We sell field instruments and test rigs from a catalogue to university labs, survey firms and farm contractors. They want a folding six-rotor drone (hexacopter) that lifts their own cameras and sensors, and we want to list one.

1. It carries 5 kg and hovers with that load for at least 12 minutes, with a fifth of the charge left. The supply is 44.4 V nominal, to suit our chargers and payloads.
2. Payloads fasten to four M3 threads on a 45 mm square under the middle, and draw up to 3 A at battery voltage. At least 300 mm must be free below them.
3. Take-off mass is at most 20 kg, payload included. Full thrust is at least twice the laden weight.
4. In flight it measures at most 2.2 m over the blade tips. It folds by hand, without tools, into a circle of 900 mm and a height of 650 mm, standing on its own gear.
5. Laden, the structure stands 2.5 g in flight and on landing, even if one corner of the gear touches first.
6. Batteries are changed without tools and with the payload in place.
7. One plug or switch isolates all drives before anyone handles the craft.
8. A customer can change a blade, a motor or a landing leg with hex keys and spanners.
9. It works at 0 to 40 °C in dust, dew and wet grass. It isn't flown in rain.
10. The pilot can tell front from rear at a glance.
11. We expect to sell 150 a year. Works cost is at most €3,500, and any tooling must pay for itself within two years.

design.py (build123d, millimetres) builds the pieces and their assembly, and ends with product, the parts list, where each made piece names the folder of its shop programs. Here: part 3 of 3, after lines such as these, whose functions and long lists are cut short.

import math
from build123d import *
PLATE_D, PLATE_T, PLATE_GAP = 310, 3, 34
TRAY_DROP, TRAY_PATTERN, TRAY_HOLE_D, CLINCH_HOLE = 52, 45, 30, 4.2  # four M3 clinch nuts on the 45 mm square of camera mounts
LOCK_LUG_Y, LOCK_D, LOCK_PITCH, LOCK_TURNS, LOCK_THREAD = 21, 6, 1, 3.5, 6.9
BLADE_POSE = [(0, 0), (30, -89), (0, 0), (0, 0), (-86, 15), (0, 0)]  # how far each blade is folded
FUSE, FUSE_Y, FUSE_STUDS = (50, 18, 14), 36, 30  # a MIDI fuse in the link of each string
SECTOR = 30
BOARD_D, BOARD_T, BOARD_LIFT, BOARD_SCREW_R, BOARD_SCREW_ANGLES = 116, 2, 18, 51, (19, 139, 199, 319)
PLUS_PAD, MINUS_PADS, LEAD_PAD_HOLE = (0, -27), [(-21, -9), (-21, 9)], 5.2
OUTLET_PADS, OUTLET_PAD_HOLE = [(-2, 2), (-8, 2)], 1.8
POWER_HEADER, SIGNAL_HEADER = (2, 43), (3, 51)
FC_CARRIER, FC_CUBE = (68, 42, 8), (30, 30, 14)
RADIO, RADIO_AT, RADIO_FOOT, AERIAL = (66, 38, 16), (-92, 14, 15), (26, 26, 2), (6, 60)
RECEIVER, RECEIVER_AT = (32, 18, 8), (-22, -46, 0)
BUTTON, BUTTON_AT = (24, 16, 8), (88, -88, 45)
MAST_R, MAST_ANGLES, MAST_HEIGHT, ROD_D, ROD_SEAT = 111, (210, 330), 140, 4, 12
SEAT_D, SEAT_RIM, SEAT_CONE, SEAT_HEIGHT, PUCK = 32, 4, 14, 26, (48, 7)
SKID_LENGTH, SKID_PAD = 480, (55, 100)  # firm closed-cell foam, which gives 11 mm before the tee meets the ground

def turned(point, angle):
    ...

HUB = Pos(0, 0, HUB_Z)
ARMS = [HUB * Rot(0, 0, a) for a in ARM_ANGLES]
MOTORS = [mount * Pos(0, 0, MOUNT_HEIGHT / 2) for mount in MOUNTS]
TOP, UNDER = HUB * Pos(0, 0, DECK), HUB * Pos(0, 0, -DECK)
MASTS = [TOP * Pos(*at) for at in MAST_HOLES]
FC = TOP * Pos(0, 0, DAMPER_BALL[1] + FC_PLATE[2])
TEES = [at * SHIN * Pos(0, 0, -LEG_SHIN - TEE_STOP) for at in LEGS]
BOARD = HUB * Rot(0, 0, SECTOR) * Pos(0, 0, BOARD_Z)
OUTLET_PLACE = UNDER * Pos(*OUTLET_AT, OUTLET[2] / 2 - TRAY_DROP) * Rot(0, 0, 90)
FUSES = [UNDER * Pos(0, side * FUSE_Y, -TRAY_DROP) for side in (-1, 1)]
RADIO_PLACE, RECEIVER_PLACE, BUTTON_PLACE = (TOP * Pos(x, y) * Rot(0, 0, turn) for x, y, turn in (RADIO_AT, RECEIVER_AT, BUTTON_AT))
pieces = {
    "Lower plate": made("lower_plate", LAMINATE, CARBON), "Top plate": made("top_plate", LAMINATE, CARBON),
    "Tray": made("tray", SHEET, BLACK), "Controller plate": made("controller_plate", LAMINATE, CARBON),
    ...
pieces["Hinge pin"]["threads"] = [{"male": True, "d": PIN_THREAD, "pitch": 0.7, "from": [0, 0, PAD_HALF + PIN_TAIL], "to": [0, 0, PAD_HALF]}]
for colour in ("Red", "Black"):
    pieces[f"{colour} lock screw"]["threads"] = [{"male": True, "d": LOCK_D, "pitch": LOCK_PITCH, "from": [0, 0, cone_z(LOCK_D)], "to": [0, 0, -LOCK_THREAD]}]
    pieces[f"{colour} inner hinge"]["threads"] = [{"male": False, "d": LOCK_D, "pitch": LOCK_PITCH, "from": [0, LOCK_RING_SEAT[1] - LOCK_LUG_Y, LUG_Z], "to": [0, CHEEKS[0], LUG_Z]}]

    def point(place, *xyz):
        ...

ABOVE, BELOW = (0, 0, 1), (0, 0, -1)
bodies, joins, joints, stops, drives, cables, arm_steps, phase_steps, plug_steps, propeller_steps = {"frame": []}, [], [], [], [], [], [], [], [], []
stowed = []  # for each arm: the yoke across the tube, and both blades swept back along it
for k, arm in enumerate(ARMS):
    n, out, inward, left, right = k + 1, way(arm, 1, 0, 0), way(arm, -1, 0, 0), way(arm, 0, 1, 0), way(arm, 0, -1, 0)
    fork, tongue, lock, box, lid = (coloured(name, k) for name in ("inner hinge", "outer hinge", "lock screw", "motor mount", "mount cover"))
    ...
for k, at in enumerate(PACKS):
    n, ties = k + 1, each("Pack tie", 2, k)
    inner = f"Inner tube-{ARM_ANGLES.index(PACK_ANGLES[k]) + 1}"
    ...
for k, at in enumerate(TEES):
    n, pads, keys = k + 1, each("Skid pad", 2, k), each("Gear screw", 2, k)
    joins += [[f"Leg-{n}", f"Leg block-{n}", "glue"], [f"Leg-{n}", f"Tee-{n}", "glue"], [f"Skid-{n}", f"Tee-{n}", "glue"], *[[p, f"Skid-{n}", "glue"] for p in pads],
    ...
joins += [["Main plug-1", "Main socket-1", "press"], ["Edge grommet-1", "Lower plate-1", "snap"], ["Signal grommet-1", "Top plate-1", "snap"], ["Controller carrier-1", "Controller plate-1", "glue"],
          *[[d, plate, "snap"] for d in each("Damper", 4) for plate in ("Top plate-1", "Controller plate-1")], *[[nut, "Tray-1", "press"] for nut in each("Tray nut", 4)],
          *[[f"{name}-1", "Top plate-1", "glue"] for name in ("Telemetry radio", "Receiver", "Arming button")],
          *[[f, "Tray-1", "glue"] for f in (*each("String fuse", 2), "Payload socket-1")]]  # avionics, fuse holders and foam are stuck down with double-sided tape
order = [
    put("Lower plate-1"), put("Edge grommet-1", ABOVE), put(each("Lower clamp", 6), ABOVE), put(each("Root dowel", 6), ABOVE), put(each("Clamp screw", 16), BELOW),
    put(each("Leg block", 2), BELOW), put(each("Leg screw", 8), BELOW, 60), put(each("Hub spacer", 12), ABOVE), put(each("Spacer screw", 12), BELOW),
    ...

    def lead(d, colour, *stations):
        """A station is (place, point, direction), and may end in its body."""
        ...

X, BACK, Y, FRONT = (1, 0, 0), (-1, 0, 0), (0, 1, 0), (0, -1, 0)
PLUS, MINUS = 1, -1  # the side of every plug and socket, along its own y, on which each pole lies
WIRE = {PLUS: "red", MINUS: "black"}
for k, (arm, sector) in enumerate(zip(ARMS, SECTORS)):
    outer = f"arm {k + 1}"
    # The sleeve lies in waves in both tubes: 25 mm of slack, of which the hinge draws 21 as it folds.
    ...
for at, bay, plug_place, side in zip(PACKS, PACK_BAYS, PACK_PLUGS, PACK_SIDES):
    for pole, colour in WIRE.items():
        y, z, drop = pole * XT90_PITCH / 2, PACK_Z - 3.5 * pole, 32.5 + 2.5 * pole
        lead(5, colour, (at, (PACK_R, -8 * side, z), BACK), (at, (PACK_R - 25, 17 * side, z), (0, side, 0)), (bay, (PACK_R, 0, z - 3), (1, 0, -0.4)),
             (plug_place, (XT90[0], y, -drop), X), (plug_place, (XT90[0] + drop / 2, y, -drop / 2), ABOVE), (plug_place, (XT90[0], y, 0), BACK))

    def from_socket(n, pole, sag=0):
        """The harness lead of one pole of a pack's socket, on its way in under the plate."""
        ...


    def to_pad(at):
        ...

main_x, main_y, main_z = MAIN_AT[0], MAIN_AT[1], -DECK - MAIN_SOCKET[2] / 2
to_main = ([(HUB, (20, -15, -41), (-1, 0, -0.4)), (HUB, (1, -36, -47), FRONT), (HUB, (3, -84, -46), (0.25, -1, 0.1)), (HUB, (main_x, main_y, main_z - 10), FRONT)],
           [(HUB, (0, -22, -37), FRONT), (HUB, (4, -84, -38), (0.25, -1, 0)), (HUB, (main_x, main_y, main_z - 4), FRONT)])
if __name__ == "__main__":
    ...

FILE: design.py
    for (low, high), pad_at, fuse_place, onward in zip(((1, 2), (4, 3)), MINUS_PADS, FUSES, to_main):
        lead(5, "black", *from_socket(low, MINUS), *to_pad(pad_at))
        lead(5, "red", *from_socket(low, PLUS, 7), (fuse_place, (-FUSE_STUDS / 2, 0, FUSE[2]), (0.3, 0, -1)))
        lead(5, "black", *from_socket(high, MINUS, 7), (fuse_place, (FUSE_STUDS / 2, 0, FUSE[2]), (-0.3, 0, -1)))
        lead(5, "red", *from_socket(high, PLUS), *onward)
    lead(7, "red", (HUB, (main_x, main_y, main_z + 6), Y), (HUB, (4.5, -80, -30), (-0.15, 1, 0)), (HUB, (10, -46, -32), (0.2, 1, 0)), *to_pad(PLUS_PAD))
    for (pole, colour), pad_at in zip(WIRE.items(), OUTLET_PADS):
        lead(2.5, colour, (OUTLET_PLACE, (0, -2.5 * pole, 0), BACK), (HUB, (2 + 2 * pole, 85, -58), (-0.2, -1, 0.3)), (HUB, (2 * pole - 4, 30, -44), (0, -1, 0.2)), *to_pad(pad_at))

    fc_z, fc_x, fc_y = FC_CARRIER[2] / 2, FC_CARRIER[0] / 2, FC_CARRIER[1] / 2
    for d, colour, at, across in ((3, "red", POWER_HEADER, -14), (3, "white", SIGNAL_HEADER, -4)):
        x, y = turned(at, SECTOR)
        lead(d, colour, (BOARD, (*at, BOARD_T), ABOVE), (TOP, (x, y, -2), ABOVE), (FC, (across, fc_y, fc_z), FRONT))
    for mast, side in zip(MASTS, (-1, 1)):
        lead(2.5, "black", (mast, (-side * 20, 0, MAST_HEIGHT - PUCK[1]), BELOW), (mast, (-side * 4, 0, 95), BELOW), (mast, (-side * 4, 0, 55), BELOW),
             (mast, (-side * 24, 16, 12), (-side, 1, -0.3)), (FC, (side * fc_x, -6, fc_z), (-side, 0, 0)))
    lead(2.5, "black", (RADIO_PLACE, (RADIO[0] / 2, 0, 10), X), (FC, (-fc_x, 7, fc_z + 1), X))
    lead(2, "black", (RECEIVER_PLACE, (RECEIVER[0] / 2, 0, 4), X), (FC, (10, -fc_y, fc_z), Y))
    for shift in (-1.2, 1.2):
        lead(2, "red", (FC, (FC_CUBE[0] / 2, shift - 6, FC_CARRIER[2] + 8), (1, -0.4, 0)), (TOP, (58 + shift, -42 + shift, 20), (1, -1.3, -0.3)), (BUTTON_PLACE, (shift, BUTTON[1] / 2, 4), FRONT))

    stow = {joint: angle for pose in stowed for joint, angle in pose.items()}
    spread = {f"blade {k + 1}{side}": -pose for k, pair in enumerate(BLADE_POSE) for side, pose in zip("ab", pair)}

    def all_six(joint, degrees):
        return {f"{joint} {k + 1}": degrees for k in range(len(ARMS))}

    product = {
        "name": "Folding hexacopter", "yearly": 150, "pieces": pieces, "bodies": bodies, "joins": joins, "joints": joints, "stops": stops, "drives": drives, "cables": cables,
        "order": order, "balances": True,
        "tools": [{"on": "Tray-1", "at": point(UNDER, 0, 0, -TRAY_DROP - PLATE_T), "payload_kg": 5}],
        "carries": [{"on": ["Tray-1"], "newtons": 50}],
        "show": [{"move": {**all_six("lock", 360 * LOCK_TURNS), **stow}, "seconds": 0.8}, {"move": all_six("fold", 90), "seconds": 1}, {"move": all_six("fold", 0), "seconds": 1},
                 {"move": {**all_six("lock", 0), **spread}, "seconds": 0.7}, {"move": all_six("rotor", 2 * 360), "seconds": 1}, {"move": all_six("rotor", 7 * 360), "seconds": 2, "steady": True}],
        "spec": {"grams": 13000, "volts": 44.4,
                 "loads": [{"on": "Red motor mount-1", "newtons": 74, "way": ABOVE, "at": point(MOTORS[0], 0, 0, 0)},  # a rotor's share of 18 kg at 2.5 g
                           {"on": "Skid-1", "newtons": 440, "way": ABOVE, "at": point(TEES[0], 0, (SKID_LENGTH - SKID_PAD[1]) / 2, 0)}]},  # all of it on the first pad to land
    }
